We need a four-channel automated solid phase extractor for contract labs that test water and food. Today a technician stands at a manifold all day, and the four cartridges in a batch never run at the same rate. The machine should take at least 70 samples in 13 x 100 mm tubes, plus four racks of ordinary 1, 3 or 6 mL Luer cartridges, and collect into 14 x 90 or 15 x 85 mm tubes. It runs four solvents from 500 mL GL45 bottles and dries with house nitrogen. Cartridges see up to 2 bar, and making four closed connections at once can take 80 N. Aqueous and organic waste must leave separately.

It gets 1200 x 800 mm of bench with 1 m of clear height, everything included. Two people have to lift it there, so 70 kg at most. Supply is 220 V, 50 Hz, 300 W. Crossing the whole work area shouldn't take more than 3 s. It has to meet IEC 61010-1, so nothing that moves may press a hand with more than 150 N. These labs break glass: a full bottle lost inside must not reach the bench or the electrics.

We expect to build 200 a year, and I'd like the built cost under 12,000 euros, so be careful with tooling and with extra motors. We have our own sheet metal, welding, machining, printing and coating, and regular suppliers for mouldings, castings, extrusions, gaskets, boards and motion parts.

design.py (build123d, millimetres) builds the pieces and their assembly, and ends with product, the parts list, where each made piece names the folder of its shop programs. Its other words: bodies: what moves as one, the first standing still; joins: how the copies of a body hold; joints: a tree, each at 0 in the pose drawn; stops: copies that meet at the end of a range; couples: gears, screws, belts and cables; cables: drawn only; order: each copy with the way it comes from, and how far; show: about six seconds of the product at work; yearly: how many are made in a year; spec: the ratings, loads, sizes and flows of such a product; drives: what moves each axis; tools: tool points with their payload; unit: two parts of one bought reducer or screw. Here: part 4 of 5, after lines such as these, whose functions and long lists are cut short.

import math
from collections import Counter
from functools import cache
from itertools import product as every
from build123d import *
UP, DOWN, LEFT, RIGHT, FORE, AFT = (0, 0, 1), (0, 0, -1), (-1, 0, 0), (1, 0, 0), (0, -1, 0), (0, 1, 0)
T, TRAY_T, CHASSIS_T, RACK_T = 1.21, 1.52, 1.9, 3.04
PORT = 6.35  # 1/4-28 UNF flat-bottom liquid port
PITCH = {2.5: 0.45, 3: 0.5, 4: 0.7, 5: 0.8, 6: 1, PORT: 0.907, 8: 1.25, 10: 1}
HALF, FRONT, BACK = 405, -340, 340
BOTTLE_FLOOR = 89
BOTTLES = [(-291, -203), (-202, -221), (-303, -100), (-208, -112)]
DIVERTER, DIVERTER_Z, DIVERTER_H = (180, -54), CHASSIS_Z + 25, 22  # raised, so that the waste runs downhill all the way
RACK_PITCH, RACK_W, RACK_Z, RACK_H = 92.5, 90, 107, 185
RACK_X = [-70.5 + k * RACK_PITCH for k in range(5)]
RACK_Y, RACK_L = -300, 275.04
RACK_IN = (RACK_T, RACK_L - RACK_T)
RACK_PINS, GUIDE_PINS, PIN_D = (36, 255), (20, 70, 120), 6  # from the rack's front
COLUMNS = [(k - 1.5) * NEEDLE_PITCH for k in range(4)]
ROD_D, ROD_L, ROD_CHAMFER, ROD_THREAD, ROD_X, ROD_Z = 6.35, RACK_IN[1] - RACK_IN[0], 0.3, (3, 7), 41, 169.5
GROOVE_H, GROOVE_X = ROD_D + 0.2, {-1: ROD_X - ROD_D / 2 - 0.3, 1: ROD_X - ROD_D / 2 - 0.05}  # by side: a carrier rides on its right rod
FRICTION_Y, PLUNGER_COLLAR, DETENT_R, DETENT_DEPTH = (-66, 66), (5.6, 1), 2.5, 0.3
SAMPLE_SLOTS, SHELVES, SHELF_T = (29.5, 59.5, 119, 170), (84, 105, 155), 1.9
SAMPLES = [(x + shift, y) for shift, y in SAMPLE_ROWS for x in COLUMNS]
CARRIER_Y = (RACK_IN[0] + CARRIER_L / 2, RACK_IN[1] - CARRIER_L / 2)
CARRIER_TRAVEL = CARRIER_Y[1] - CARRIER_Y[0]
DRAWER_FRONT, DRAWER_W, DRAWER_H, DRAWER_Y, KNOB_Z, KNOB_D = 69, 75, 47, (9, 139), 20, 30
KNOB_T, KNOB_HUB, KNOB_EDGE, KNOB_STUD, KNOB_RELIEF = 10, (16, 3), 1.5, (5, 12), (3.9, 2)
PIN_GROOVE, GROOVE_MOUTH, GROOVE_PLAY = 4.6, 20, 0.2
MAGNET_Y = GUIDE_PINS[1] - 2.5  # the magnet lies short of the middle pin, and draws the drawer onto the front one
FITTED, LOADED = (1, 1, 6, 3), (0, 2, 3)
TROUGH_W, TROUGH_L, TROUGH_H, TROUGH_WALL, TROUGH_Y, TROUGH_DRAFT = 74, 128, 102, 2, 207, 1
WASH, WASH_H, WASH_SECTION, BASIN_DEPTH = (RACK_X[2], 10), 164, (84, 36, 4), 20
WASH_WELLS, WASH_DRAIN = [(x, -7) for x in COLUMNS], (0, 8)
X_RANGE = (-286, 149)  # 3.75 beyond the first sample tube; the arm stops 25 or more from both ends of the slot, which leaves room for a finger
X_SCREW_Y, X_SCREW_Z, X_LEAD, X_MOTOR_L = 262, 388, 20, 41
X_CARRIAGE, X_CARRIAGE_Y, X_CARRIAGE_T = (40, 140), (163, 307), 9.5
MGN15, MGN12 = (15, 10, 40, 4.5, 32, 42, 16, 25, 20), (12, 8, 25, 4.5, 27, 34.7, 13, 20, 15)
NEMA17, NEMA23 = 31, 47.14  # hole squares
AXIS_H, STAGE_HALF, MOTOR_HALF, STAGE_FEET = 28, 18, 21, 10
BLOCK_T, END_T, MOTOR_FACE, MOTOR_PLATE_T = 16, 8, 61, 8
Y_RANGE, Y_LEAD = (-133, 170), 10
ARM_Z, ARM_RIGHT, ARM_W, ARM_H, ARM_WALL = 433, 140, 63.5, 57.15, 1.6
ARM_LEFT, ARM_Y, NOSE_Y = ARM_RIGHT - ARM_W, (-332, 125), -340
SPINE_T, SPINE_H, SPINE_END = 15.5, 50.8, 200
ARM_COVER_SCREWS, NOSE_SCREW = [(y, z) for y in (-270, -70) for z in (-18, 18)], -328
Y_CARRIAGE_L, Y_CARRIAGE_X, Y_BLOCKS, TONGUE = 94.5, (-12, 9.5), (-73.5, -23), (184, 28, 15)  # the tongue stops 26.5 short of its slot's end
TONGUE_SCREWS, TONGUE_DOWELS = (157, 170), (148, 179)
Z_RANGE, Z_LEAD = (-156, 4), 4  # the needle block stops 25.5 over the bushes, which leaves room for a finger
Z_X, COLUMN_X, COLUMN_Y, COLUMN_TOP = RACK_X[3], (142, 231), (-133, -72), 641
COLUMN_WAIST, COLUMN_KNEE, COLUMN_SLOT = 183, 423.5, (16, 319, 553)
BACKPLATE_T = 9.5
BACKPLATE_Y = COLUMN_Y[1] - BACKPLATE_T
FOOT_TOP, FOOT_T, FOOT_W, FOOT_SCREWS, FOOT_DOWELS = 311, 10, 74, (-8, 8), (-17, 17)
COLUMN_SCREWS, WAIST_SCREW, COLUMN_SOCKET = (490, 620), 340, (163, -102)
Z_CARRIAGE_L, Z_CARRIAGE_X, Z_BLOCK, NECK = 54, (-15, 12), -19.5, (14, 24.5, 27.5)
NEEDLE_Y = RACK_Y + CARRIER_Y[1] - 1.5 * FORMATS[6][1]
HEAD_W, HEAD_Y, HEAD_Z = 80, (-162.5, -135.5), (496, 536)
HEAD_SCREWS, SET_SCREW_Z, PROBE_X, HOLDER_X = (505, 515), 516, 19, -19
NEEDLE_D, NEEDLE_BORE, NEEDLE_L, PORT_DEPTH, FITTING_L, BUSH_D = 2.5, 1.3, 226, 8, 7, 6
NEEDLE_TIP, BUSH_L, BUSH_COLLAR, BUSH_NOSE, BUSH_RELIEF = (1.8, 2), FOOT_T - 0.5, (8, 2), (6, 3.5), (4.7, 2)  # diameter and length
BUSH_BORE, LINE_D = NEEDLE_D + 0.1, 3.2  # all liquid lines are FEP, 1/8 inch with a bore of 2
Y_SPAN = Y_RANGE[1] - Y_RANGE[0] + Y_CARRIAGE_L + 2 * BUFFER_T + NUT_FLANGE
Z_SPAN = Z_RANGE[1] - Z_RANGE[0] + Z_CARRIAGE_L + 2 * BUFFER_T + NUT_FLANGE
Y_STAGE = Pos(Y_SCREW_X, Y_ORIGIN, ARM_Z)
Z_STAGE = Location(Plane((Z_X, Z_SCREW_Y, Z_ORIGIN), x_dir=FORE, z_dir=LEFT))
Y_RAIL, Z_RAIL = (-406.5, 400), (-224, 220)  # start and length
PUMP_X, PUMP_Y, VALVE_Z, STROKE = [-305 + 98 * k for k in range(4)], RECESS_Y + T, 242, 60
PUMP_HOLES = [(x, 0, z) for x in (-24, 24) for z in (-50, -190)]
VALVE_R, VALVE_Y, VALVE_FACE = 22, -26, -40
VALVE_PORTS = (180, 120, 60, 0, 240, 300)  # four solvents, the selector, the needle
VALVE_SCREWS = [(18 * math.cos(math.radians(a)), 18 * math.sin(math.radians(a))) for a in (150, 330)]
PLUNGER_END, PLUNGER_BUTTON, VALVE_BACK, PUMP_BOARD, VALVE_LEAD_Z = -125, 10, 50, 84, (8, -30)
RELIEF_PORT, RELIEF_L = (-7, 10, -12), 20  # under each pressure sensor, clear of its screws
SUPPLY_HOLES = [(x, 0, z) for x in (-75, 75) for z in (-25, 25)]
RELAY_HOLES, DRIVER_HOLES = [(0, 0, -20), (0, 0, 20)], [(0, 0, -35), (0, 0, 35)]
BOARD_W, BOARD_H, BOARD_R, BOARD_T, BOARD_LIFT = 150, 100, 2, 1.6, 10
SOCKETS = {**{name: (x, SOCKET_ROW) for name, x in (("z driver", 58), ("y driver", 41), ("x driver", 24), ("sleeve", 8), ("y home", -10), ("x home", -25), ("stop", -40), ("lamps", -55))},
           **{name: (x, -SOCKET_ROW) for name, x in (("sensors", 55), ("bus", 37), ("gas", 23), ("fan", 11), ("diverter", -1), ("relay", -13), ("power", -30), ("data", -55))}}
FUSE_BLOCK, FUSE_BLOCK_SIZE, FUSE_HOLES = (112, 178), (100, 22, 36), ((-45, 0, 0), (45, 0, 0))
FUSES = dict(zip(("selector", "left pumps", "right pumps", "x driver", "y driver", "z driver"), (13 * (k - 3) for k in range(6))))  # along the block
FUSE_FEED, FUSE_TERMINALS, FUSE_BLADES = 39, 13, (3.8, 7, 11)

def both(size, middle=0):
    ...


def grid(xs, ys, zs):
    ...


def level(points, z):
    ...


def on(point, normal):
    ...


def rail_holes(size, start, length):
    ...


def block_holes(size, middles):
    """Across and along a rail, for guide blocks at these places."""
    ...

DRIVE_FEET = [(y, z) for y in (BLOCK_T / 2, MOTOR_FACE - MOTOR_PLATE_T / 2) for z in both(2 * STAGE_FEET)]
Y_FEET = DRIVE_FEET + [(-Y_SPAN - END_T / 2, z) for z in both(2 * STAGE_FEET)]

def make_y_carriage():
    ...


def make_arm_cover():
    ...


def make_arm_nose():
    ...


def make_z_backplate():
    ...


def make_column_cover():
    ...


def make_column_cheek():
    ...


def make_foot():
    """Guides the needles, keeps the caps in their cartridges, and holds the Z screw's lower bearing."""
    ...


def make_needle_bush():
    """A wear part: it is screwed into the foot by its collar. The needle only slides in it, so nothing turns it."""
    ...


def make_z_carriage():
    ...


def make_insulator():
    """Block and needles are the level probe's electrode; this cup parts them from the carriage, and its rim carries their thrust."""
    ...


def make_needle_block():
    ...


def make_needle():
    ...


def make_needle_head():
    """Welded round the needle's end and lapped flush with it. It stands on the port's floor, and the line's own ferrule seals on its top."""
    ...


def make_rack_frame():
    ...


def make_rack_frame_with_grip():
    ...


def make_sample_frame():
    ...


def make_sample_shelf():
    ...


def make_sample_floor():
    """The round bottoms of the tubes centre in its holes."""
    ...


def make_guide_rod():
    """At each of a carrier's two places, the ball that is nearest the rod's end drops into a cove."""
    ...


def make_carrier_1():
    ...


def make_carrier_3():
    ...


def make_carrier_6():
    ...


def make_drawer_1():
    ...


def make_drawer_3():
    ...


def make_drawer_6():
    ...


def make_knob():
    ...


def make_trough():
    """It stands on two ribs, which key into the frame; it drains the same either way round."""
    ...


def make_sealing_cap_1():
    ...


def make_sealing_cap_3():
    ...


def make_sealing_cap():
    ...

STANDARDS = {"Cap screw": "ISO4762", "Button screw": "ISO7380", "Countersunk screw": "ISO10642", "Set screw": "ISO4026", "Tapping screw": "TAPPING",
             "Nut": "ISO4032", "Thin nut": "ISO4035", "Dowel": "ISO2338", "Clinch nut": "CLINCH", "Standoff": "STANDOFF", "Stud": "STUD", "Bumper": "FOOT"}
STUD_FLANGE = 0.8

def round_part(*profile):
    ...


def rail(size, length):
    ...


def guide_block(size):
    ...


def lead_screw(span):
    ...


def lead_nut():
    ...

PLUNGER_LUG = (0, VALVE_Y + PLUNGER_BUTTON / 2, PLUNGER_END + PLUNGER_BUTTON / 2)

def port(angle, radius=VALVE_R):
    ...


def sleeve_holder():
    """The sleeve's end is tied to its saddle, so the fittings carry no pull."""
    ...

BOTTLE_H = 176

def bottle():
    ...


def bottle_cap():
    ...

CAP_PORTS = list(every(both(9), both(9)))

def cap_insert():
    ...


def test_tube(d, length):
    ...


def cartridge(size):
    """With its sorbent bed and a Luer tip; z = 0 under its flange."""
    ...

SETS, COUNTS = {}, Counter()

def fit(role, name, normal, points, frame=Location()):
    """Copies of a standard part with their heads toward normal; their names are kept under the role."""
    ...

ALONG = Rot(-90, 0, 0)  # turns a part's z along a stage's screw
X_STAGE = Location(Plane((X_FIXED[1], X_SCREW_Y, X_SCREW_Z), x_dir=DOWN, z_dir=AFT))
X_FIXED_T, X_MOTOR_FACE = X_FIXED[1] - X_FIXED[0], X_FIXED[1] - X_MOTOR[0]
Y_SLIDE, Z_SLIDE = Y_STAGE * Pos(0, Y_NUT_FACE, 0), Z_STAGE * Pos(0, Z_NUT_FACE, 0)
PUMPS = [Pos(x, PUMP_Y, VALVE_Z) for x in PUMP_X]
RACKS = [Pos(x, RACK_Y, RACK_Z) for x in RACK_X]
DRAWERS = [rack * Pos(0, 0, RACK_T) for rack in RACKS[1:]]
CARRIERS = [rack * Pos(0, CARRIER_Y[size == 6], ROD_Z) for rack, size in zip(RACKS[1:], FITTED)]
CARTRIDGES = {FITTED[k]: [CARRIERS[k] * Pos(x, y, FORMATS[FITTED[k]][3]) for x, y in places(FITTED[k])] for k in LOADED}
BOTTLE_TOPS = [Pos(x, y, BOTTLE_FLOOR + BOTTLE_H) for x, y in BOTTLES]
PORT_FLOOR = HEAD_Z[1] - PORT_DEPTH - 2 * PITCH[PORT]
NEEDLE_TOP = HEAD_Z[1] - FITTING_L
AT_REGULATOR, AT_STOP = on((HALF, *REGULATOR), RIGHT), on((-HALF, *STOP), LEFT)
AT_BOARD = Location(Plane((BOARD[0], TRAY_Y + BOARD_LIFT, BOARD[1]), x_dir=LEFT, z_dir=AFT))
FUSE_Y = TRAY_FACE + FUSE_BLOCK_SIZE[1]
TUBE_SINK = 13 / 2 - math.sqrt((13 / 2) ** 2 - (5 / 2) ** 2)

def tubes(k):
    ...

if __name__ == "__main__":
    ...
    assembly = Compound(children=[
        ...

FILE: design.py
        *fit("y blocks", "Cap screw M4x16", LEFT, [(7.5 - AXIS_H - SPINE_T, y, z) for y, z in Y_FEET], Y_STAGE),  # Cap screw M4x16
        Y_STAGE * ALONG * lead_screw(Y_SPAN),  # Y screw-1
        Y_SLIDE * lead_nut(),  # Y nut-1
        Y_SLIDE * make_y_carriage(),  # Y carriage-1
        *fit("y carriage", "Cap screw M3x25", RIGHT, [(Y_CARRIAGE_X[1], y, z) for z, y in block_holes(MGN15, Y_BLOCKS)], Y_SLIDE),  # Cap screw M3x25
        Pos(ARM_LEFT + ARM_W / 2, 0, ARM_Z) * make_arm_cover(),  # Arm cover-1
        *fit("arm cover", "Button screw M3x6", LEFT, [(ARM_LEFT, y, ARM_Z + z) for y, z in ARM_COVER_SCREWS]),  # Button screw M3x6
        Pos(ARM_LEFT + ARM_W / 2, 0, ARM_Z) * make_arm_nose(),  # Arm nose-1
        *fit("nose", "Tapping screw 2.9x9.5", LEFT, [(ARM_LEFT, NOSE_SCREW, ARM_Z)]),  # Tapping screw 2.9x9.5
        # Z column
        make_z_backplate(),  # Z backplate-1
        *fit("tongue", "Cap screw M5x16", AFT, grid(TONGUE_SCREWS, COLUMN_Y[1] - 5.5, ARM_Z)),  # Cap screw M5x16
        *fit("tongue dowel", "Dowel 4x16", AFT, [(TONGUE_DOWELS[0], BACKPLATE_Y - 8, ARM_Z)]),  # Dowel 4x16
        *fit("tongue pin", "Diamond pin 4x16", UP, [(0, 0, 0)], Location(Plane((TONGUE_DOWELS[1], BACKPLATE_Y - 8, ARM_Z), x_dir=UP, z_dir=AFT))),  # Diamond pin 4x16
        Z_STAGE * Pos(-AXIS_H, Z_RAIL[0], 0) * rail(MGN12, Z_RAIL[1]),  # Z rail-1
        *fit("z rail", "Cap screw M3x10", RIGHT, grid(MGN12[1] - MGN12[3] - AXIS_H, rail_holes(MGN12, *Z_RAIL), 0), Z_STAGE),  # Cap screw M3x10
        Z_SLIDE * Pos(-AXIS_H, Z_BLOCK, 0) * guide_block(MGN12),  # Z guide block-1
        *fit("z blocks", "Cap screw M4x12", LEFT, [(4.5 - AXIS_H - BACKPLATE_T, y, z) for y, z in DRIVE_FEET], Z_STAGE),  # Cap screw M4x12
        Z_STAGE * ALONG * lead_screw(Z_SPAN),  # Z screw-1
        Z_SLIDE * lead_nut(),  # Z nut-1
        Z_SLIDE * make_z_carriage(),  # Z carriage-1
        *fit("z carriage", "Cap screw M3x30", RIGHT, [(Z_CARRIAGE_X[1], y, z) for z, y in block_holes(MGN12, [Z_BLOCK])], Z_SLIDE),  # Cap screw M3x30
        Pos(Z_X, 0, FOOT_TOP) * make_foot(),  # Foot-1
        *fit("foot", "Cap screw M3x12", DOWN, grid([Z_X + x for x in FOOT_SCREWS], BACKPLATE_Y + BACKPLATE_T / 2, FOOT_TOP - FOOT_T + 4)),  # Cap screw M3x12
        *fit("foot dowel", "Dowel 4x16", UP, [(Z_X + FOOT_DOWELS[0], BACKPLATE_Y + BACKPLATE_T / 2, FOOT_TOP - 8)]),  # Dowel 4x16
        *fit("foot pin", "Diamond pin 4x16", UP, [(0, 0, 0)], Pos(Z_X + FOOT_DOWELS[1], BACKPLATE_Y + BACKPLATE_T / 2, FOOT_TOP - 8) * Rot(0, 0, 90)),  # Diamond pin 4x16
        *[Pos(Z_X + x, NEEDLE_Y, FOOT_TOP) * make_needle_bush() for x in COLUMNS],  # Needle bush
        make_column_cover(),  # Column cover-1
        make_column_cheek(),  # Column cheek-1
        *fit("column", "Button screw M3x6", LEFT, grid(COLUMN_X[0], BACKPLATE_Y + BACKPLATE_T / 2, COLUMN_SCREWS) + [(COLUMN_WAIST, BACKPLATE_Y + BACKPLATE_T / 2, WAIST_SCREW)]),  # Button screw M3x6
        Pos(*COLUMN_SOCKET, COLUMN_TOP) * round_part((0, -8), (12, -8), (12, 0), (16, 0), (16, 3), (12, 3), (12, 9), (0, 9)),  # Column socket-1
        Pos(*COLUMN_SOCKET, COLUMN_TOP) * round_part((12, 4), (14.5, 4), (14.5, 11), (11, 12), (8, 16), (0, 16), (0, 9), (12, 9)),  # Column plug-1
        *fit("socket nut", "Thin nut M12x1.5", DOWN, level([COLUMN_SOCKET], COLUMN_TOP - T)),  # Thin nut M12x1.5
        # Head
        Pos(Z_X, 0, 0) * make_needle_block(),  # Needle block-1
        Pos(Z_X, 0, 0) * make_insulator(),  # Insulator-1
        *fit("head", "PEEK screw M3x30", FORE, grid(Z_X, HEAD_Y[0] + 3, HEAD_SCREWS)),  # PEEK screw M3x30
        *[Pos(Z_X + x, NEEDLE_Y, NEEDLE_TOP) * make_needle() for x in COLUMNS],  # Needle
        *[Pos(Z_X + x, NEEDLE_Y, PORT_FLOOR) * make_needle_head() for x in COLUMNS],  # Needle head
        *fit("needles", "Set screw M3x8", FORE, grid([Z_X + x for x in COLUMNS], NEEDLE_Y - NEEDLE_D / 2 - 8, SET_SCREW_Z)),  # Set screw M3x8
        Pos(Z_X + PROBE_X, HEAD_Y[1] - 6, HEAD_Z[1]) * round_part((0, -5), (4, -5), (4, 0), (7, 0), (7, 15, 1), (0, 15)),  # Level probe-1
        Pos(Z_X + HOLDER_X, NEEDLE_Y, HEAD_Z[1]) * sleeve_holder(),  # Sleeve holder-1
        # Racks
        RACKS[0] * make_sample_frame(),  # Sample frame-1
        RACKS[0] * Pos(0, 0, SHELVES[0] - SHELF_T) * make_sample_floor(),  # Sample floor-1
        *[RACKS[0] * Pos(0, 0, z - SHELF_T) * make_sample_shelf() for z in SHELVES[1:]],  # Sample shelf
        *[RACKS[0] * Pos(x, y, SHELVES[0] - TUBE_SINK) * test_tube(13, 100) for x, y in SAMPLES],  # Sample tube
        *[at * make_rack_frame_with_grip() for at in RACKS[1:3]],  # Rack frame with grip
        *[at * make_rack_frame() for at in RACKS[3:]],  # Rack frame
        *fit("guide pins", "Guide pin 6x4.4", UP, [at.position + (0, y, 0) for at in DRAWERS for y in GUIDE_PINS]),  # Guide pin 6x4.4
        *[at * Pos(x, RACK_IN[0], ROD_Z) * ALONG * make_guide_rod() for at in RACKS[1:] for x in both(2 * ROD_X)],  # Guide rod
        *fit("rod fronts", "Button screw M3x8", FORE, [(at + x, RACK_Y, RACK_Z + ROD_Z) for at in RACK_X[1:] for x in both(2 * ROD_X)]),  # Button screw M3x8
        *fit("rod backs", "Button screw M3x8", AFT, [(at + x, RACK_Y + RACK_L, RACK_Z + ROD_Z) for at in RACK_X[1:] for x in both(2 * ROD_X)]),  # Button screw M3x8
        *[at * Pos(0, TROUGH_Y, 0) * make_trough() for at in DRAWERS],  # Trough
        *[at * make_carrier_1() for at in CARRIERS[:2]],  # Carrier 1 mL
        CARRIERS[2] * make_carrier_6(),  # Carrier 6 mL-1
        CARRIERS[3] * make_carrier_3(),  # Carrier 3 mL-1
        *fit("friction", "Spring plunger 5x6", LEFT, [at.position + (-GROOVE_X[-1], y, 0) for at in CARRIERS for y in FRICTION_Y]),  # Spring plunger 5x6
        *[at * cartridge(1) for at in CARTRIDGES[1]],  # Cartridge 1 mL
        *[at * cartridge(6) for at in CARTRIDGES[6]],  # Cartridge
        *[at * cartridge(3) for at in CARTRIDGES[3]],  # Cartridge 3 mL
        *[at * Pos(0, 0, 1) * make_sealing_cap_1() for at in CARTRIDGES[1]],  # Sealing cap 1 mL
        *[at * Pos(0, 0, 1) * make_sealing_cap() for at in CARTRIDGES[6]],  # Sealing cap
        *[at * Pos(0, 0, 1) * make_sealing_cap_3() for at in CARTRIDGES[3]],  # Sealing cap 3 mL
        *[at * make_drawer_1() for at in DRAWERS[:2]],  # Drawer 1 mL
        DRAWERS[2] * make_drawer_6(),  # Drawer 6 mL-1
        DRAWERS[3] * make_drawer_3(),  # Drawer 3 mL-1
        *[at * on((0, DRAWER_Y[0], KNOB_Z), FORE) * make_knob() for at in DRAWERS],  # Knob
        *fit("magnets", "Ring magnet 10x3", DOWN, [at.position + (0, MAGNET_Y, PIN_GROOVE) for at in DRAWERS]),  # Ring magnet 10x3
        *fit("magnet screws", "Countersunk screw M3x10", DOWN, [at.position + (0, MAGNET_Y, PIN_GROOVE) for at in DRAWERS]),  # Countersunk screw M3x10
        *[at * test_tube(14, 90) for at in tubes(0)],  # Small collection tube
        *[at * test_tube(15, 85) for at in tubes(2) + tubes(3)],  # Collection tube
        # Solvents
        *[Pos(x, y, BOTTLE_FLOOR) * bottle() for x, y in BOTTLES],  # Bottle
        *[at * cap_insert() for at in BOTTLE_TOPS],  # Cap insert
        *[at * bottle_cap() for at in BOTTLE_TOPS],  # Bottle cap
    ])


# ---------------------------------------------------------------- The product
WHITE, SILVER, GREY = "white paint", "aluminium", "#7c818c paint"
STEEL, ALU, SHEET_ALU, ACETAL = "steel DC01", "aluminium 6061-T6", "aluminium 5052-H32", "acetal (POM)"


def made(material, finish, *names, **more):
    return {name: {"folder": name.lower().replace(" ", "_"), "material": material, "finish": finish, **more} for name in names}


def bought(name, finish, grams, threads=(), **more):
    return {"bought": name, "finish": finish, "grams": grams, **({"threads": list(threads)} if threads else {}), **more}


def thread(d, pitch, start, end, male=False):
    """Along z."""
    return [{"male": male, "d": d, "pitch": pitch, "from": [0, 0, start], "to": [0, 0, end]}]


def spouts(points, normal):
    """The thread of a union nut, from the spout's end."""
    return [{"male": True, "d": 10, "pitch": 1, "from": list(p), "to": list(Vector(p) - Vector(normal) * 10)} for p in points]


def tapped(points, normal, d, depth):
    return [{"male": False, "d": d, "pitch": PITCH[d], "from": list(p), "to": list(Vector(p) - Vector(normal) * depth)} for p in points]


def guide_threads(size):
    return tapped([(size[6], y, z) for z, y in block_holes(size, [0])], RIGHT, 3, 4)


def each(name, last, first=1):
    return [f"{name}-{k}" for k in range(first, last + 1)]


def held(*roles):
    return [name for role in roles for name in SETS.get(role, [[]])[0]]


def joined(names, hosts, how):
    hosts = [hosts] * len(names) if isinstance(hosts, str) else hosts
    return [[name, host, how] for name, host in zip(names, hosts)]


def put(names, way=None, travel=60, **more):
    return {"put": [names] if isinstance(names, str) else names, **({"from": list(way), "travel": travel} if way else {}), **more}


def drive_in(*roles, travel=45, back=False):
    """One step for each set of fasteners, along their own axes."""
    return [put(SETS[role][0], [-v if back else v for v in SETS[role][1]], travel) for role in roles if role in SETS]


def group(name, *steps):
    return {"group": name, "steps": list(steps)}


def bearing(k, kind="Bearing"):
    return [f"{kind} inner ring-{k}", f"{kind} outer ring-{k}"]


X_SCREW_SET = "ball screw SFS1220, 12 x 20, two starts, with flange nut and machined ends"
Y_SCREW_SET = "lead screw 10 x 10, two starts, with anti-backlash nut and machined ends"
Z_SCREW_SET = "lead screw Tr10 x 4 (P2), two starts, with flange nut and machined ends"
BIG_MOTOR, SMALL_MOTOR = "stepper motor NEMA 23 57 x 41, 1.8 deg, 0.55 N m, 2 A", "stepper motor NEMA 17 42 x 40, 1.8 deg, 0.5 N m, 1.7 A"
PUMP = "syringe pump module, 60 mm stroke, stepper and lead screw, 24 V 20 W, RS-485, current set to 45 %, with logic and valve driver on an input of their own"
VALVE = "six-way ceramic rotary valve with bypass groove, geared stepper and index sensor, 24 V 6 W, with a 7-core lead to its pump"
SYRINGE, GAUGE_UNIT, REGULATOR_UNIT = "glass syringe 10 mL with PTFE seal", "panel pressure gauge 40, 0 to 4 bar", "gas regulator 0 to 2 bar, panel mounting M30"
LAMP, BOTTLE_CAP = "panel indicator LED M8, 24 V 0.3 W", "vented GL45 cap with four-port PTFE insert"
FITTING_COLOURS = {"Red": "#7a1418", "Yellow": "#f0a818", "Green": "#14803c", "Blue": "#1a2c90", "Black": "black", "White": "white"}
LOCK_6 = thread(6, 0.75, BLOCK_T, 23.5, True)

pieces = {
    **made(STEEL, WHITE, "Base skin", "Deck", "Bay wall", "Bay floor", "Tower cover", "Pump panel", "Chain bracket"),
    **made(STEEL, GREY, "Bottle tray", "Tray end", "Tray back"),
    **made(SHEET_ALU, GREY, "Slot cover", "Slot hood", "Chain tray", "Hatch"),
    **made("mild steel S235", WHITE, "Bay corner"),
    **made("stainless steel 304", "stainless steel", "X retainer", "Retainer", "X flag", "Flag"),
    **made("stainless steel 303", "stainless steel", "Guide rod"),
    **made("stainless steel 316", "stainless steel", "Needle", "Needle head"),
    **made(ALU, SILVER, "Upright", "Cross rail", "Rack plate", "X beam", "Torsion tube", "X carriage", "X nut block", "X bearing block", "X end block", "X motor plate", "Bearing block",
           "End block", "Motor plate", "Y spine", "Y carriage", "Z backplate", "Z carriage"),
    **made(ALU, "#e4e2e2 paint", "Needle block"),
    **made(ALU, "#e4e2e2 paint", "Foot", threads=tapped(grid(COLUMNS, NEEDLE_Y, 0), UP, BUSH_D, FOOT_T)),
    **made(ALU, WHITE, "Root bracket"),
    **made("aluminium 6063-T6", WHITE, "Arm cover"),
    **made("PA12", WHITE, "Arm nose"),
    **made(SHEET_ALU, SILVER, "Loop bracket", "Electronics tray"),
    **made(SHEET_ALU, WHITE, "Chassis", "Tower lid", "Back panel", "Corner hatch", "Column cover", "Column cheek", "Sample frame", "Sample floor", "Sample shelf", "Rack frame", "Rack frame with grip"),
    **made(ACETAL, "#d6d4cc plastic", "Carrier 1 mL", "Carrier 3 mL"),
    **made(ACETAL, "#aab0b6 plastic", "Carrier 6 mL"),
    **made(ACETAL, "white plastic", "Drawer 1 mL", "Drawer 3 mL", "Drawer 6 mL", threads=tapped([(0, DRAWER_Y[0], KNOB_Z)], FORE, KNOB_STUD[0], KNOB_STUD[1] + 1.5)),
    **made(ALU, WHITE, "Knob", threads=thread(KNOB_STUD[0], PITCH[KNOB_STUD[0]], -KNOB_STUD[1], -KNOB_RELIEF[1], True)),
    **made(ACETAL, "white plastic", "Insulator"),
    **made("PTFE", "white plastic", "Needle bush", threads=thread(BUSH_D, PITCH[BUSH_D], -BUSH_L, -BUSH_RELIEF[1], True)),
    **made("PP", "white plastic", "Wash station", "Waste channel", "Drain bush", "Trough", "Drip tray"),
    **made("PTFE", "white plastic", "Wash well", "Channel gasket"),  # the gasket is of the soft, expanded grade
    **made("LDPE", "#2aa0c8 plastic", "Sealing cap", flexible=True),  # the needle stretches its lip, 0.8 thick, by 0.1 all round
    **made("LDPE", "white plastic", "Sealing cap 1 mL", "Sealing cap 3 mL", flexible=True),
    **made("FR4", "green", "Controller board"),
    # Screws and nuts are stainless A2; those in the metal of arm, column and head go in with medium threadlocker
    **{f"{kind} {size}": {"bought": f"{STANDARDS[kind]} {size}", **({"finish": "stainless steel"} if "screw" in kind or kind.lower().endswith("nut") else {})}
       for kind, size in (name.rsplit(" ", 1) for name in COUNTS) if kind in STANDARDS},
    "PEEK screw M3x30": bought("PEEK socket cap screw M3 x 30", "#dcc49c plastic", 0.35, thread(3, 0.5, -30, 0, True)),
    **{f"Thumb screw M3x{length}": bought(f"knurled thumb screw DIN 653 M3 x {length}", "stainless steel", 3, thread(3, 0.5, -length, 0, True)) for length in (6, 16)},
    **{f"Diamond pin {d}x16": bought(f"diamond locating pin {d} m6 x 16, hardened", "steel", grams) for d, grams in ((4, 1.4), (5, 2.1))},
    "Cone pin 6x12": bought("cone-nosed locating pin 6 m6 x 12, stainless", "stainless steel", 2),
    "Guide pin 6x4.4": bought("headed guide pin 6 x 4.4 with knurled shank 5, magnetic stainless steel", "stainless steel", 2),
    "Weld stud M4x10": bought("weld stud ISO 13918 PT M4 x 10", "steel", 1, thread(4, 0.7, STUD_FLANGE, 10, True), material="mild steel S235"),
    "Spring plunger 5x6": bought("press-in spring plunger 5 x 6 with collar and acetal ball, stroke 1.4, 3 to 9 N", "stainless steel", 0.5),
    "Ring magnet 10x3": bought("countersunk ring magnet 10 x 3 for M3, NdFeB N42", "nickel", 1.3),
    "Chain end": bought("end link with strain relief for a cable chain 12 x 32", "black plastic", 3),
    "Cable clip": bought("nylon cable clip 9.5, screw mounting", "white plastic", 1),
    "X bearing inner ring": {"bought": "BEARING 608"}, "X bearing outer ring": {"bought": "BEARING 608"},
    "Bearing inner ring": {"bought": "BEARING 696"}, "Bearing outer ring": {"bought": "BEARING 696"},
    "X rail": bought("linear guide MGN15, rail 540 with two MGN15C blocks", "steel", 573),
    "X guide block": bought("linear guide MGN15, rail 540 with two MGN15C blocks", "steel", 59, guide_threads(MGN15)),
    "Y rail": bought("linear guide MGN15, rail 400 with two MGN15C blocks", "steel", 424),
    "Y guide block": bought("linear guide MGN15, rail 400 with two MGN15C blocks", "steel", 59, guide_threads(MGN15)),
    "Z rail": bought("linear guide MGN12, rail 220 with one MGN12C block", "steel", 143),
    "Z guide block": bought("linear guide MGN12, rail 220 with one MGN12C block", "steel", 34, guide_threads(MGN12)),
    "X screw": bought(X_SCREW_SET, "steel", 490, thread(8, 1, X_FIXED_T, 30.5, True)), "X nut": bought(X_SCREW_SET, "steel", 130),
    "Y screw": bought(Y_SCREW_SET, "stainless steel", 230, LOCK_6), "Y nut": bought(Y_SCREW_SET, "black plastic", 6),
    "Z screw": bought(Z_SCREW_SET, "stainless steel", 130, LOCK_6), "Z nut": bought(Z_SCREW_SET, "bronze", 26),
    "X lock nut": bought("self-locking bearing nut M8 x 1", "blackened steel", 6, thread(8, 1, 0, 7.5)),
    "Lock nut": bought("self-locking bearing nut M6 x 0.75", "blackened steel", 3, thread(6, 0.75, 0, 6.5)),
    "X coupling": bought("beam coupling 25 x 28, clamp hubs 6.35", "aluminium", 32), "Coupling": bought("beam coupling 19 x 25, clamp hubs 5", "aluminium", 16),
    "X stator": bought(BIG_MOTOR, "black paint", 340), "X rotor": bought(BIG_MOTOR, "steel", 120),
    "Stator": bought(SMALL_MOTOR, "black paint", 210, tapped(grid(both(NEMA17), 0, both(NEMA17)), FORE, 3, 5)), "Rotor": bought(SMALL_MOTOR, "steel", 80),
    "Buffer": bought("rubber buffer washer 11 x 17 x 4, self-adhesive", "black rubber", 1, material="rubber NBR"),
    "Home switch": bought("slotted optical sensor 5 to 24 V 0.1 W", "black plastic", 3),
    "Pump": bought(PUMP, "#26282c paint", 1050, tapped(PUMP_HOLES, FORE, 3, 6) + tapped([(x, -12, z) for x, z in VALVE_SCREWS], FORE, 3, 9)),
    "Pump carriage": bought(PUMP, "aluminium", 90, tapped([PLUNGER_LUG], FORE, 3, 10)),
    "Valve": bought(VALVE, "#dcc49c plastic", 260, [t for a in VALVE_PORTS + (270,) for t in tapped([port(a)[0]], port(a)[1], PORT, FITTING_L)]),
    "Valve rotor": bought(VALVE, "white ceramic", 14),
    "Syringe barrel": bought(SYRINGE, "clear", 30, thread(PORT, PITCH[PORT], FITTING_L - VALVE_R, -VALVE_R - 2, True), material="glass"),
    "Syringe plunger": bought(SYRINGE, "stainless steel", 25),
    **{f"{name} fitting": bought(f"flangeless fitting 1/4-28 UNF for 1/8 tube, with ferrule, {name.lower()}", f"{colour} plastic", 1, thread(PORT, PITCH[PORT], -FITTING_L, 1, True)) for name, colour in FITTING_COLOURS.items()},
    "Sleeve holder": bought("nylon cable tie post 27 with M4 stud", "black plastic", 1, thread(4, 0.7, -5, 0, True)),
    "Level probe": bought("capacitive level probe M4, 5 V 0.1 W", "#7a4a28 plastic", 2, thread(4, 0.7, -5, 0, True)),
    "Buffer loop": bought("FEP sample loop 10 mL on its spool", "#e8ecec plastic", 60),
    "Pressure sensor": bought("in-line pressure sensor 0 to 20 bar, 5 V 0.05 W, with a side port 1/4-28 UNF", "#dcc49c plastic", 25, tapped([RELIEF_PORT], DOWN, PORT, FITTING_L)),
    "Relief valve": bought("PEEK relief valve 1/4-28 UNF, opens at 2.8 bar, outlet for 1/8 tube", "#dcc49c plastic", 5, thread(PORT, PITCH[PORT], -FITTING_L, 0, True)),
    "Selector valve": bought("ceramic selector valve for four solvents and gas, with four-way manifold, 24 V 8 W, RS-485 with terminator", "#dcc49c plastic", 240),
    "Gas valve": bought("gas solenoid valve with check valve, normally closed, 24 V 3 W", "black plastic", 70),
    "Leak sensor": bought("optical floor leak sensor in a PFA case, output high when dry, 5 V 0.1 W", "#dcc49c plastic", 12),
    "Diverter valve": bought("three-way PTFE solenoid valve, bore 5, compression ends for 8 x 6 hose, 24 V 5 W", "white plastic", 170,
                             spouts([(-32, 0, DIVERTER_H / 2)], LEFT) + spouts(grid(32, both(24), DIVERTER_H / 2), RIGHT)),
    # A taper thread seals in its PTFE tape over more than a turn, so an elbow can be pointed
    "Straight union": bought("PP compression union for 8 x 6 hose, taper thread M10 x 1 DIN 158 with PTFE tape", "white plastic", 2, thread(10, 1, -7, 0, True) + spouts([(0, 0, 16)], UP)),
    "Elbow union": bought("PP compression elbow for 8 x 6 hose, taper thread M10 x 1 DIN 158 with PTFE tape", "white plastic", 3, thread(10, 1, -7, 0, True) + spouts([(20, 0, 11)], RIGHT)),
    "Bulkhead union": bought("PP bulkhead union M12 x 1.5, barb outside, compression end inside", "white plastic", 4, thread(12, 1.5, -10, 0, True) + spouts([(0, 0, -24)], DOWN)),
    "Union nut": bought("PP compression nut M10 x 1 with grip ring", "white plastic", 1, thread(10, 1, -8, 0)),
    "Gauge": bought(GAUGE_UNIT, "chrome", 60, thread(40, 1.5, -10, 0, True)), "Gauge dial": bought(GAUGE_UNIT, "#d8dcea paint", 2), "Gauge pointer": bought(GAUGE_UNIT, "black paint", 1),
    "Gauge nut": bought("panel ring nut M40 x 1.5", "black plastic", 3, thread(40, 1.5, 0, 5)),
    "Regulator": bought(REGULATOR_UNIT, "aluminium", 140, thread(30, 1.5, -T, 10, True)), "Regulator knob": bought(REGULATOR_UNIT, "black plastic", 12),
    "Regulator nut": bought("panel ring nut M30 x 1.5", "#c01818 plastic", 5, thread(30, 1.5, 0, 9)),
    "Lamp": bought(LAMP, "chrome", 5, thread(8, 0.75, -10, 0, True)), "Green lens": bought(LAMP, "#2c9c4c plastic", 0.1), "Red lens": bought(LAMP, "#c02020 plastic", 0.1),
    "Lamp nut": bought("panel nut M8 x 0.75", "chrome", 1, thread(8, 0.75, 0, 2.5)),
    "Stop button": bought("latching emergency stop button M22, short body, NC contact, 24 V 3 A", "#c01818 plastic", 35, thread(22, 1, -12, 0, True)),
    "Data socket": bought("panel socket USB B, M22", "black plastic", 15, thread(22, 1, -12, 0, True)),
    "Panel nut": bought("panel nut M22 x 1", "black plastic", 2, thread(22, 1, 0, 5)),
    "Sleeve grommet": bought("snap-in rubber grommet, bore 13, for a 20 hole", "#8a8c90 rubber", 3, material="rubber EPDM"),
    "Grommet": bought("rubber grommet, bore 13, for an 18 hole", "black rubber", 1, material="rubber EPDM"),
    "Line grommet": bought("rubber grommet, bore 7, groove 1.2", "black rubber", 0.2, material="rubber EPDM"),
    "Bracket grommet": bought("rubber grommet, bore 7, groove 1.5", "black rubber", 0.2, material="rubber EPDM"),
    "Column socket": bought("panel plug M12, A-coded, 8 poles, 2 A", "black plastic", 8, thread(12, 1.5, -8, 0, True) + thread(12, 1, 3, 9, True)),
    "Column plug": bought("moulded cable socket M12, A-coded, 8 poles, on a cable of 8 x 0.14 mm2, 5 across, 1.5 A", "black plastic", 8, thread(12, 1, 4, 9)),
    "Fan": bought("fan 80 x 25, 24 V 2 W", "black plastic", 75),
    "Mains inlet": bought("mains inlet IEC 60320 C14 with switch, fuse and filter, 250 V 4 A", "black plastic", 90),
    "Power supply": bought("enclosed power supply 230 V to 24 V 14.6 A, 350 W, overload protected", "aluminium", 760, tapped(SUPPLY_HOLES, FORE, 4, 6)),
    "Stepper driver": bought("microstepping driver 24 V, current set from 0.3 to 2.2 A, step and direction, with stall detection and alarm output", "black plastic", 100, tapped(DRIVER_HOLES, FORE, 3, 6)),
    "Stop relay": bought("power relay, coil 24 V 1 W, contact 20 A", "#3c5c9c plastic", 70, tapped(RELAY_HOLES, FORE, 3, 6)),
    "Fuse block": bought("six-way block for mini blade fuses, with common feed and return bar, 32 V 30 A", "black plastic", 70, tapped(FUSE_HOLES, FORE, 3, 6)),
    **{f"Fuse {amps} A": bought(f"mini blade fuse ISO 8820-3, 32 V {amps} A", f"{colour} plastic", 0.5) for amps, colour in ((1, "black"), (3, "#7a3c9c"))},
    "Toothed washer": bought("toothed lock washer DIN 6798 A 4.3", "zinc steel", 0.14),
    "Earth tag": bought("ring terminal M4", "tin", 0.8),
    "Rubber foot": bought("rubber foot 32 x 22 with M6 stud", "black rubber", 26, thread(6, 1, 0, 14, True)),
    "Sample tube": bought("test tube 13 x 100", "clear", 7, material="glass"),
    "Small collection tube": bought("test tube 14 x 90", "clear", 7, material="glass"),
    "Collection tube": bought("test tube 15 x 85", "clear", 8, material="glass"),
    "Cartridge": bought("SPE cartridge 6 mL", "white plastic", 3, material="PP"),
    **{f"Cartridge {size} mL": bought(f"SPE cartridge {size} mL", "white plastic", grams, material="PP") for size, grams in ((1, 1), (3, 2))},
    "Bottle": bought("laboratory bottle 500 mL, GL45", "clear", 290, thread(45, 4, 158, BOTTLE_H, True), material="glass"),
    "Bottle cap": bought(BOTTLE_CAP, "#14209c plastic", 14, thread(45, 4, -22, 0)), "Cap insert": bought(BOTTLE_CAP, "white plastic", 10),
}

CARRIER_NAMES = ["Carrier 1 mL-1", "Carrier 1 mL-2", "Carrier 6 mL-1", "Carrier 3 mL-1"]
DRAWER_NAMES = ["Drawer 1 mL-1", "Drawer 1 mL-2", "Drawer 6 mL-1", "Drawer 3 mL-1"]
FRAME_NAMES = each("Rack frame with grip", 2) + each("Rack frame", 2)
DRAWER_TUBES = [each("Small collection tube", 28), [], each("Collection tube", 16), each("Collection tube", 36, 17)]
CARTRIDGE_NAMES = [each("Cartridge 1 mL", 28), [], each("Cartridge", 16), each("Cartridge 3 mL", 20)]
CAP_NAMES = [each("Sealing cap 1 mL", 28), [], each("Sealing cap", 16), each("Sealing cap 3 mL", 20)]
HEAD_FITTINGS = [f"{colour} fitting-5" for colour in ("Red", "White", "Yellow", "Green")]
FUSE_NAMES = ["Fuse 1 A-1", *each("Fuse 3 A", 5)]
CHANNELS = range(1, 5)

bodies = {
    "frame": ["Chassis-1"],
    "x rotor": ["X screw-1", "X lock nut-1", "X coupling-1", "X rotor-1", *each("X bearing inner ring", 3)],
    "arm": ["X carriage-1", *each("X guide block", 4), "X nut block-1", "X nut-1", "Root bracket-1", "Chain bracket-1", "Chain end-2", "Y spine-1", "X flag-1", "Y rail-1", "End block-1",
            "Bearing block-1", "Motor plate-1", "Retainer-1", "Stator-1", *each("Bearing outer ring", 3), *each("Buffer", 2), "Home switch-2", "Arm cover-1", "Arm nose-1",
            *held("x carriage", "x nut block", "x nut", "heel", "heel dowel", "heel pin", "root", "neck", "root dowel", "root pin", "chain bracket", "x flag", "y rail", "y blocks", "y retainer", "y motor",
                  "y home", "arm cover", "nose")],
    "y rotor": ["Y screw-1", "Lock nut-1", "Coupling-1", "Rotor-1", *each("Bearing inner ring", 3)],
    "column": ["Y carriage-1", *each("Y guide block", 2), "Y nut-1", "Flag-1", "Z backplate-1", "Z rail-1", "Bearing block-2", "Motor plate-2", "Retainer-2", "Stator-2",
               *each("Bearing outer ring", 6, 4), *each("Buffer", 4, 3), "Home switch-3", "Foot-1", *each("Needle bush", 4), "Column cover-1", "Column cheek-1", "Column socket-1", "Column plug-1",
               *held("y carriage", "y nut", "y flag", "tongue", "tongue dowel", "tongue pin", "z rail", "z blocks", "z retainer", "z motor", "z home", "foot", "foot dowel", "foot pin",
                     "column", "socket nut")],
    "z rotor": ["Z screw-1", "Lock nut-2", "Coupling-2", "Rotor-2", *each("Bearing inner ring", 6, 4)],
    "head": ["Z carriage-1", "Z guide block-1", "Z nut-1", "Flag-2", "Insulator-1", "Needle block-1", *each("Needle", 4), *each("Needle head", 4), *HEAD_FITTINGS, "Level probe-1", "Sleeve holder-1",
             *held("z carriage", "z nut", "z flag", "head", "needles")],
    **{f"plunger {k}": [f"Pump carriage-{k}", f"Syringe plunger-{k}", *held("plungers")[k - 1:k]] for k in CHANNELS},
    **{f"valve {k}": [f"Valve rotor-{k}"] for k in CHANNELS},
    "regulator": ["Regulator knob-1"],
    **{f"carrier {k}": [CARRIER_NAMES[k - 1], *held("friction")[2 * k - 2:2 * k], *CARTRIDGE_NAMES[k - 1], *CAP_NAMES[k - 1]] for k in CHANNELS},
    **{f"drawer {k}": [DRAWER_NAMES[k - 1], f"Knob-{k}", *held("magnets", "magnet screws")[k - 1::4], *DRAWER_TUBES[k - 1]] for k in CHANNELS},
}

joins = [
    *joined(held("tower nuts", "bracket nuts", "low back nuts", "skirt standoffs", "tray stops", "diverter posts", "earth stud"), "Chassis-1", "press"),
    *joined(held("high back nuts", "right lid nut", "left lid nut"), "Tower lid-1", "press"), *joined(held("panel nuts"), "Pump panel-1", "press"), *joined(held("back stud"), "Back panel-1", "press"),
    *joined(held("right wing nut", "left wing nut", "x home nuts", "hood nuts"), "Slot cover-1", "press"),
    *joined(held("board posts"), "Electronics tray-1", "press"), *joined(held("chain nuts"), "Chain tray-1", "press"),
    *joined(held("unit nuts"), "Loop bracket-1", "press"), *joined(FUSE_NAMES, "Fuse block-1", "press"),
    *joined(each("Wash well", 4), "Wash station-1", "press"), *joined(each("Drain bush", 4), "Channel gasket-1", "press"),
    *joined(held("friction"), [name for name in CARRIER_NAMES for _ in FRICTION_Y], "press"),
    *joined(held("base stud", "bay nut"), "Bay wall-1", "press"), *joined(held("tower stud"), "Tower cover-1", "weld"),  # a weld stud leaves no mark on the outside
    *joined(held("beam dowels"), each("Upright", 2), "press"),
    *joined(held("hatch nuts"), ["Tray back-1"] * 2 + ["Bay wall-1"] * 2, "press"),
    *joined(held("rack pins") + each("Drain bush", 4), "Rack plate-1", "press"),
    *joined(held("guide pins"), [name for name in FRAME_NAMES for _ in GUIDE_PINS], "press"),
    *joined(held("heel dowel", "heel pin"), "X carriage-1", "press"),
    *joined(held("root dowel", "root pin"), "Y spine-1", "press"),
    *joined(held("tongue dowel", "tongue pin"), "Y carriage-1", "press"),
    *joined(held("foot dowel", "foot pin"), "Foot-1", "press"),
    # TIG seams, ground flush where they show
    *joined(["Base skin-1", "Bay wall-1", *each("Bay corner", 2), "Bottle tray-1", "Tray end-1", "Tray back-1"], "Deck-1", "weld"),
    *joined(["Base skin-1", "Bay floor-1"], "Bay wall-1", "weld"), ["Bay floor-1", "Base skin-1", "weld"],
    *joined(["Tray end-1", "Tray back-1"], "Bottle tray-1", "weld"),
    *joined(["Sample floor-1", *each("Sample shelf", 2)], "Sample frame-1", "weld"),
    ["Column cheek-1", "Column cover-1", "weld"],
    *joined(each("X bearing inner ring", 3), "X screw-1", "press"),
    *joined(each("Bearing inner ring", 6), ["Y screw-1"] * 3 + ["Z screw-1"] * 3, "press"),
    *joined(["X screw-1", "X rotor-1", "Y screw-1", "Rotor-1", "Z screw-1", "Rotor-2"], ["X coupling-1"] * 2 + ["Coupling-1"] * 2 + ["Coupling-2"] * 2, "clamp"),
    *joined(held("left bumper", "right bumper"), ["X bearing block-1", "X end block-1"], "glue"),
    *joined(each("Buffer", 4), ["End block-1", "Bearing block-1", "Foot-1", "Bearing block-2"], "glue"),
    ["Bearing outer ring-6", "Foot-1", "press"],
    *joined(each("Needle head", 4), each("Needle", 4), "weld"),  # by laser, all round
    ["Sleeve grommet-1", "Tower lid-1", "snap"], *joined(each("Grommet", 7), "Electronics tray-1", "snap"),
    *joined(each("Line grommet", 5), "Pump panel-1", "snap"), *joined(each("Bracket grommet", 4), "Loop bracket-1", "snap"),
    *joined(["Gauge dial-1", "Gauge pointer-1", "Green lens-1", "Red lens-1"], ["Gauge-1", "Gauge-1", "Lamp-1", "Lamp-2"], "press"),  # these come built into their units
    *joined(["Sample frame-1", *FRAME_NAMES], "Rack plate-1", "rests"),

    *joined(each("Trough", 4), FRAME_NAMES, "rests"), *joined(each("Drip tray", 2), ["Loop bracket-1", "Chassis-1"], "rests"),
    *joined(each("Leak sensor", 2), each("Drip tray", 2), "rests"),
    *joined(each("Sample tube", 80), "Sample floor-1", "rests"),
    *[join for names, host in zip(DRAWER_TUBES, DRAWER_NAMES) for join in joined(names, host, "rests")],
    *[join for names, host in zip(CARTRIDGE_NAMES, CARRIER_NAMES) for join in joined(names, host, "rests")],
    *[join for names, hosts in zip(CAP_NAMES, CARTRIDGE_NAMES) for join in joined(names, hosts, "press")],
    *joined(each("Bottle", 4), "Bottle tray-1", "rests"),
]


def slide(name, on_body, moves, at, axis, travel, **more):
    return {"name": name, "type": "slide", "on": on_body, "moves": moves, "at": list(at), "axis": list(axis), "range": list(travel), **more}


def hinge(name, on_body, at, axis):
    return {"name": name, "type": "hinge", "on": on_body, "moves": name, "at": list(at), "axis": list(axis)}


def carrier_range(size):
    return (-CARRIER_TRAVEL, 0) if size == 6 else (0, CARRIER_TRAVEL)


joints = [
    slide("x", "frame", "arm", (sum(X_CARRIAGE) / 2, X_SCREW_Y, X_SCREW_Z), RIGHT, X_RANGE),
    slide("y", "arm", "column", Y_SLIDE.position, AFT, Y_RANGE),
    slide("z", "column", "head", Z_SLIDE.position, UP, Z_RANGE, after={"x": WASH[0] - Z_X, "y": WASH[1] + WASH_WELLS[0][1] - NEEDLE_Y}),  # the full stroke goes into the wash wells
    hinge("x rotor", "frame", X_STAGE.position, RIGHT), hinge("y rotor", "arm", Y_STAGE.position, AFT), hinge("z rotor", "column", Z_STAGE.position, UP),
    *[slide(f"plunger {k}", "frame", f"plunger {k}", (x, PUMP_Y + VALVE_Y, VALVE_Z + PLUNGER_END), UP, (-STROKE, 0)) for k, x in zip(CHANNELS, PUMP_X)],
    *[hinge(f"valve {k}", "frame", (x, PUMP_Y + VALVE_Y, VALVE_Z), AFT) for k, x in zip(CHANNELS, PUMP_X)],
    {**hinge("regulator", "frame", AT_REGULATOR.position, RIGHT), "holds_by": ["Regulator-1", "Regulator knob-1"]},
    # The needles push a carrier along. Its plungers press with 7.5 N each, and with 5 N at the worst of play and bow; with the detent they hold it with about 10 N
    *[slide(f"carrier {k}", "frame", f"carrier {k}", at.position, AFT, carrier_range(size), holds_by=[f"Spring plunger 5x6-{2 * k - (size == 6)}", f"Guide rod-{2 * k - 1}"])
      for k, at, size in zip(CHANNELS, CARRIERS, FITTED)],
    *[slide(f"drawer {k}", "frame", f"drawer {k}", at.position + (0, CARRIER_Y[0], 0), FORE, (0, DRAWER_Y[1] + 5), comes_out=True) for k, at in zip(CHANNELS, DRAWERS)],
]

STOPS = [("x", X_RANGE, ["X carriage-1"] * 2, held("left bumper", "right bumper")), ("y", Y_RANGE, ["Y carriage-1", "Y nut-1"], each("Buffer", 2)),
         ("z", Z_RANGE, ["Z carriage-1", "Z nut-1"], each("Buffer", 4, 3)),
         *[(f"plunger {k}", (-STROKE, 0), [f"Pump carriage-{k}"] * 2, [f"Pump-{k}"] * 2) for k in CHANNELS],
         *[(f"carrier {k}", carrier_range(FITTED[k - 1]), [CARRIER_NAMES[k - 1]] * 2, [FRAME_NAMES[k - 1]] * 2) for k in CHANNELS],
         *[(f"drawer {k}", [0], [DRAWER_NAMES[k - 1]], held("guide pins")[3 * k - 3:]) for k in CHANNELS]]


def drive_end(k, axis, screw, carriage, end, way, side):
    """Screw, nut, carriage and bearings of the Y or Z stage, built on the bench; way points to the motor."""
    back = [-v for v in way]
    return [
        group(f"{axis} bearing block", put(f"Bearing block-{k}"), put(bearing(3 * k - 2), way, 20), put(bearing(3 * k - 1), way, 20), put(f"Retainer-{k}", way, 20),
              *drive_in(f"{axis} retainer"), put(f"Buffer-{2 * k}", back, 20)),
        group(f"{axis} end", put(end), put(bearing(3 * k), back, 20), put(f"Buffer-{2 * k - 1}", way, 20)),
        group(f"{axis} motor", put(f"Motor plate-{k}"), put([f"Stator-{k}", f"Rotor-{k}"], way, 40), *drive_in(f"{axis} motor")),
        group(f"{axis} drive", put([f"{screw} screw-1", f"{screw} nut-1"]), put(carriage, back, 450), *drive_in(f"{axis} nut"), put(f"Flag-{k}", side, 20), *drive_in(f"{axis} flag"),
              put(f"@{axis} bearing block", way, 50), put(f"Lock nut-{k}", way, 30), put(f"Coupling-{k}", way, 30), put(f"@{axis} end", back, 30), put(f"@{axis} motor", way, 40)),
    ]


def earthing(k, way, nut, tags=1):
    return [put(f"Toothed washer-{k}", way, 20), *[put(name, way, 20) for name in each("Earth tag", k + tags - 1, k)], *drive_in(nut, travel=20)]


order = [
    put("Chassis-1"), *drive_in("tower nuts", "bracket nuts", "low back nuts"), *drive_in("skirt standoffs", "tray stops", "diverter posts", "earth stud", back=True),
    *earthing(5, UP, "bond nut", 3),
    group("frame", put("Upright-1"), put(each("Cross rail", 2), RIGHT), put("Upright-2", RIGHT), *drive_in("left rail ends", "right rail ends", "beam dowels")),
    put("@frame", UP), *drive_in("uprights", "rail feet"), put(each("Rubber foot", 4), DOWN, 30),
    # Pumps
    *[group(f"syringe {k}", put([f"Valve-{k}", f"Valve rotor-{k}"]), put([f"Syringe barrel-{k}", f"Syringe plunger-{k}"], DOWN, 20),
            *[put(f"{colour} fitting-{k}", port(angle)[1], 20) for colour, angle in zip(FITTING_COLOURS, VALVE_PORTS)]) for k in CHANNELS],
    group("pumps", put("Pump panel-1"), *drive_in("panel nuts"), put(each("Line grommet", 5), FORE, 20), *[put([f"Pump-{k}", f"Pump carriage-{k}"], AFT, 80) for k in CHANNELS], *drive_in("pumps"),
          *[put(f"@syringe {k}", FORE, 120) for k in CHANNELS], *drive_in("valves"), *drive_in("plungers", travel=25)),
    put("@pumps", UP, 330), *drive_in("panel feet", "panel ties"),
    group("loops", put("Loop bracket-1"), *drive_in("unit nuts"), put(each("Bracket grommet", 4), FORE, 20)),
    *[group(f"drip tray {k}", put(f"Drip tray-{k}"), put(f"Leak sensor-{k}", UP, 20)) for k in (1, 2)],
    group("electronics", put("Electronics tray-1"), *drive_in("board posts", back=True), put(each("Grommet", 2), LEFT, 20), put(each("Grommet", 4, 3), FORE, 20), put(each("Grommet", 7, 5), UP, 20),
          put(["Power supply-1", *each("Stop relay", 2), "Fuse block-1", *each("Stepper driver", 3), "Controller board-1"], AFT, 120),
          put(each("Toothed washer", 9, 6), FORE, 20), *drive_in("supply", "drivers", "board")),
    # X stage
    group("x bearing block", put("X bearing block-1"), put(bearing(1, "X bearing"), LEFT, 25), put(bearing(2, "X bearing"), LEFT, 25), put("X retainer-1", LEFT, 20),
          *drive_in("x retainer"), *drive_in("left bumper", back=True)),
    group("x end", put("X end block-1"), put(bearing(3, "X bearing"), RIGHT, 25), *drive_in("right bumper", back=True)),
    group("x drive", put(["X screw-1", "X nut-1"]), put("X nut block-1", RIGHT, 280), *drive_in("x nut"), put("@x bearing block", LEFT, 60), put("X lock nut-1", LEFT, 30),
          put("X coupling-1", LEFT, 30), put("@x end", RIGHT, 30)),
    group("x stage", put("X beam-1"), put(each("X rail", 2), UP), *drive_in("x rails"),
          put(["X guide block-1", "X guide block-3"], RIGHT, 300), put(["X guide block-2", "X guide block-4"], RIGHT, 240),
          put("X carriage-1", UP), *drive_in("x carriage", "heel dowel", "heel pin"), put("@x drive", UP, 80), put("X motor plate-1", UP, 80), *drive_in("x blocks", "x nut block"),
          put("Torsion tube-1", DOWN), *drive_in("tube", travel=60),
          put("Chain tray-1", FORE), *drive_in("chain nuts", "chain tray", travel=20), put("Chain end-1", UP), *drive_in("chain foot"), put(each("Cable clip", 3), AFT), *drive_in("clips")),
    put("@x stage", UP), *drive_in("beam", "tube ties"), put(["X stator-1", "X rotor-1"], LEFT, 90), *drive_in("x motor", travel=70),
    # Y arm
    *drive_end(1, "y", "Y", "Y carriage-1", "End block-1", AFT, UP),
    group("arm", put("Y spine-1"), *drive_in("root dowel", "root pin"), put("Y rail-1", RIGHT), *drive_in("y rail"), put("Y guide block-2", FORE, 260), put("Y guide block-1", FORE, 210),
          put("Home switch-2", RIGHT), *drive_in("y home"),
          put("@y drive", RIGHT), *drive_in("y blocks", "y carriage"), put("X flag-1", DOWN), *drive_in("x flag"), put("Root bracket-1", LEFT), *drive_in("root", "neck"),
          put("Chain bracket-1", UP), put("Chain end-2", UP), *drive_in("chain bracket")),
    put("@arm", path=[[0, 0, 9], [0, -200, 0]]), *drive_in("heel", travel=110), *drive_in("tongue dowel", "tongue pin"),
    group("slot cover", put("Slot cover-1"), *drive_in("right wing nut", "left wing nut", "x home nuts", "hood nuts"), put("Slot hood-1", FORE, 120),
          put("Home switch-1", FORE), *drive_in("hood", "x home", travel=120)),
    put("@slot cover", UP, 120), *drive_in("slot cover"),
    put("Arm cover-1", FORE, 470), *drive_in("arm cover"), put("Arm nose-1", FORE, 30), *drive_in("nose"),
    # Rear housing
    group("tower", put("Tower cover-1"), *drive_in("tower stud"), *earthing(3, LEFT, "tower earth nut"),
          put(["Gauge-1", "Gauge dial-1", "Gauge pointer-1"], FORE), put("Gauge nut-1", AFT), put(["Regulator-1", "Regulator knob-1"], LEFT), put("Regulator nut-1", RIGHT),
          put(["Lamp-1", "Green lens-1"], FORE), put(["Lamp-2", "Red lens-1"], FORE), put(each("Lamp nut", 2), AFT)),
    group("lid", put("Tower lid-1"), *drive_in("high back nuts", "right lid nut", "left lid nut"), put("Sleeve grommet-1", UP, 30)),
    put("@tower", FORE, 700), put("@lid", UP, 80), *drive_in("tower", "right wing", "left wing"),
    # Base
    group("diverter", put("Diverter valve-1"), put("Union nut-4", LEFT, 20), put(["Union nut-5", "Union nut-7"], RIGHT, 20)),
    put("@diverter", UP), *drive_in("diverter", travel=120), put(each("Bulkhead union", 2), RIGHT), *drive_in("waste nuts", travel=25), put(["Union nut-6", "Union nut-8"], LEFT, 15),
    group("base", put("Deck-1"), put(each("Bay corner", 2), UP), put("Bay wall-1", DOWN), put("Bottle tray-1", DOWN), put("Tray end-1", DOWN, 170), put("Tray back-1", DOWN, 170),
          put("Bay floor-1", DOWN), put("Base skin-1", FORE, 480), *drive_in("base stud", back=True), *drive_in("hatch nuts"), *drive_in("bay nut", "bay screw", travel=15), *earthing(4, AFT, "base earth nut"),
          put("Stop button-1", LEFT), put("Panel nut-1", path=[[25, 0, 0], [0, 0, -200]])),
    group("rack plate", put("Rack plate-1"), *drive_in("rack pins"), put(each("Drain bush", 4), UP, 20)),
    group("channel", put("Waste channel-1"), put("Channel gasket-1", UP, 20), put("Straight union-1", AFT), put("Union nut-2", AFT, 20), put("Elbow union-2", DOWN), put("Union nut-3", RIGHT, 20)),
    group("wash station", put("Wash station-1"), put(each("Wash well", 4), UP, 125)),
    group("wet base", put("@base"), put("@wash station", UP, 160), *drive_in("wash station"), put("Elbow union-1", DOWN), put("Union nut-1", FORE, 20),
          put("@rack plate", UP, 160), put("@channel", DOWN, 100), *drive_in("channel"), put(["Hatch-1", "Corner hatch-1"], FORE, 40), *drive_in("hatches", travel=20)),
    put("@wet base", path=[[0, -22, 0], [0, 0, 50], [0, -480, 0]]), *drive_in("rack plate", "skirt"),
    # Racks and bottles
    group("sample rack", put("Sample frame-1"), put(["Sample floor-1", *each("Sample shelf", 2)], LEFT, 100), put(each("Sample tube", 80), UP, 110)),
    put("@sample rack", UP, 200),
    *[group(f"rack {k}", put(FRAME_NAMES[k - 1]), put(held("guide pins")[3 * k - 3:3 * k], UP, 20), put(f"Trough-{k}", UP, 200), put(CARRIER_NAMES[k - 1], UP), put(held("friction")[2 * k - 2:2 * k], LEFT, 20),
            put(f"Guide rod-{2 * k - 1}", LEFT, 20), put(f"Guide rod-{2 * k}", RIGHT, 20),
            put(held("rod fronts")[2 * k - 2:2 * k], FORE, 20), put(held("rod backs")[2 * k - 2:2 * k], AFT, 20),
            *([put(CARTRIDGE_NAMES[k - 1], UP, 90), put(CAP_NAMES[k - 1], UP, 25)] if k - 1 in LOADED else [])) for k in CHANNELS],
    *[put(f"@rack {k}", path=[[0, 0, 12], [0, -330, 0]]) for k in CHANNELS],
    *[group(f"drawer {k}", put(DRAWER_NAMES[k - 1]), put(held("magnets")[k - 1:k], DOWN, 20), put(held("magnet screws")[k - 1:k], DOWN, 20),
            put(f"Knob-{k}", FORE, 20), *([put(DRAWER_TUBES[k - 1], UP, 100)] if DRAWER_TUBES[k - 1] else [])) for k in CHANNELS],
    *[put(f"@drawer {k}", FORE, 200) for k in CHANNELS],
    put(each("Bottle", 4), UP, 200), *[put([f"Bottle cap-{k}", f"Cap insert-{k}"], UP, 40) for k in CHANNELS],
    # Z column and head
    *drive_end(2, "z", "Z", "Z carriage-1", "Foot-1", UP, LEFT),
    group("column", put("Z backplate-1"), put("Z rail-1", FORE), *drive_in("z rail"), put("Z guide block-1", UP, 50), put("Home switch-3", FORE), *drive_in("z home"),
          put("@z drive", FORE), *drive_in("foot dowel", "foot pin", back=True), *drive_in("z blocks", "z carriage", "foot")),
    put("@column", path=[[0, 12, 0], [120, 0, 0]]), *drive_in("tongue"),
    group("column cover", put("Column cover-1"), put("Column cheek-1", AFT, 80), put("Column socket-1", UP), *drive_in("socket nut")),
    put("@column cover", FORE, 100), *drive_in("column", travel=25), put("Column plug-1", UP, 20),
    put(each("Needle bush", 4), UP, 30), put("Insulator-1", FORE), put("Needle block-1", FORE), *drive_in("head"),
    *[group(f"needle {k}", put(f"Needle-{k}"), put(f"Needle head-{k}", UP, 20)) for k in CHANNELS], *[put(f"@needle {k}", UP, 240) for k in CHANNELS],
    *drive_in("needles"), put("Sleeve holder-1", UP, 30), put(HEAD_FITTINGS + ["Level probe-1"], UP, 30),
    # Back: loops, sensors, fuses, electronics and drip trays go in and come out with all else in place
    *[put(unit, AFT, 140) for unit in ("@loops", "@electronics")], *drive_in("loop feet", "tray feet"), put(FUSE_NAMES, AFT, 100),
    put(each("Buffer loop", 4) + each("Pressure sensor", 4) + ["Selector valve-1", "Gas valve-1"], AFT), *drive_in("loops", "ears"), put(each("Relief valve", 4), DOWN, 20),
    put("@drip tray 1", AFT), put("@drip tray 2", path=[[0, 0, 20], [-440, 0, 0]]),
    group("back", put("Back panel-1"), *drive_in("back stud", back=True), *earthing(1, FORE, "earth nut"), *earthing(2, FORE, "back earth nut"),
          put("Fan-1", FORE), *drive_in("fan", "fan nuts"), put(["Mains inlet-1", "Bulkhead union-3", "Data socket-1"], AFT), *drive_in("inlet", "inlet nuts", "gas nut"),
          put(["Panel nut-2", "Union nut-9"], FORE)),
    put("@back", AFT), *drive_in("back"),
]


# ---------------------------------------------------------------- Cables and lines
BLACK, RED, BLUE, BROWN, YELLOW_GREEN, SIGNAL = "black rubber", "#c01818 plastic", "#2050c0 plastic", "#6a3c1c plastic", "#9cc020 plastic", "#8a8c90 plastic"
FEP, SLEEVE, GAS_TUBE = "#d4d7de plastic", "#85888f plastic", "#3c8cdc plastic"


def station(body, point, way):
    return [body, [round(v, 2) for v in Vector(point)], [round(v, 3) for v in Vector(way).normalized()]]


def cable(d, finish, *stations):
    return {"d": d, "finish": finish, "through": list(stations)}


def loom(d, finish, *corners, body="frame"):
    """Tied down in straight runs, with a bend of five diameters at each corner, or what the runs leave room for."""
    points = [Vector(c) for c in corners]
    ways = [(b - a).normalized() for a, b in zip(points, points[1:])]
    wanted = [0] + [5 * d * math.tan(math.radians(u.get_angle(v)) / 2) for u, v in zip(ways, ways[1:])] + [0]
    shares = [min(1, (b - a).length / (start + end or 1)) for a, b, start, end in zip(points, points[1:], wanted, wanted[1:])]
    reach = [w * min(before, after) for w, before, after in zip(wanted, [1] + shares, shares + [1])]
    stations = [station(body, points[0], ways[0])]
    for a, b, way, start, end in zip(points, points[1:], ways, reach, reach[1:]):
        for point in (a + way * start, b - way * end):
            if (point - Vector(stations[-1][1])).length > 0.5:
                stations.append(station(body, point, way))
    return cable(d, finish, *stations)


def pair(d, *corners):
    """The two cores of a small load, side by side."""
    beside = [Vector(1, 0 < k < len(corners) - 1, 1) * 0.55 * d for k in range(len(corners))]
    return [loom(d, finish, *(Vector(c) + step * side for c, step in zip(corners, beside))) for finish, side in ((RED, 1), (BLACK, -1))]


def socket(name, lane, shift=0):
    """A plug on the controller board, and the first corner straight behind it."""
    x, y, z = (AT_BOARD * Pos(SOCKETS[name][0] + shift, SOCKETS[name][1], BOARD_T)).position
    return (x, y, z), (x, lane, z)


def onto(x, lane, face, z):
    """The last corner, and the terminal straight before it."""
    return (x, lane, z), (x, face, z)


def fuse(name, side):
    """The terminals of a way, above or below its fuse."""
    return FUSE_BLOCK[0] + FUSES[name], FUSE_Y, FUSE_BLOCK[1] + side * FUSE_TERMINALS


def wet_feed(name, u, v):
    """From a fuse to its place in the side grommet."""
    return fuse(name, -1), (fuse(name, -1)[0], BUS_WAY + u, BUS_Z + v)


def mouth(pump, number):
    """The outer end of a valve's fitting, and the way out of it."""
    point, way = port(VALVE_PORTS[number], VALVE_R + 10)
    return PUMPS[pump].position + point, Vector(way)


def solvent_line(bottle_number, pump):
    """From the bottom of a bottle round the left side, and along the recess to one port of a valve."""
    (x, y), (u, v) = BOTTLES[bottle_number], CAP_PORTS[pump]
    tip, way = mouth(pump, bottle_number)
    wide, lane = (15, 7, 10, 1)[bottle_number] - 1.6 * pump, (127 + 6 * bottle_number + 14 * (bottle_number > 1), 296 + 6 * pump)
    top = 328 + 1.6 * wide + 2 * bottle_number
    last = [station("frame", (tip.X + 14, tip.Y + 4, tip.Z + 20), DOWN)] if way.X > 0.9 else [station("frame", (tip.X - 15, tip.Y - 8, tip.Z + 20), DOWN)] if way.X < -0.9 else []
    return cable(LINE_D, FEP, *(station("frame", (x + u, y + v, z), UP) for z in (BOTTLE_FLOOR + 6, BOTTLE_FLOOR + BOTTLE_H + 5)),
                 station("frame", (x - 62 + u, y + v + 8, top), (-1, 0.15, 0)),
                 station("frame", (-466 - 3.6 * wide, -150 + 12 * bottle_number + v, 215 + wide), (-0.45, 0.2, -1)),
                 station("frame", (-492 - wide, -60 + 4 * pump, 14 + 4 * bottle_number + 3 * pump), (0.25, 1, 0)),
                 station("frame", (-470 - 8 * pump, 60 + 10 * bottle_number, 170), (0.1, 0.3, 1)),
                 station("frame", (-HALF + 8, *lane), (1, 0.1, 0.15)),
                 station("frame", (tip.X - (28 if way.X > 0.9 else 48 if way.X < -0.9 else 18 if way.X > 0 else 40), *lane), RIGHT), *last, station("frame", tip, -way))
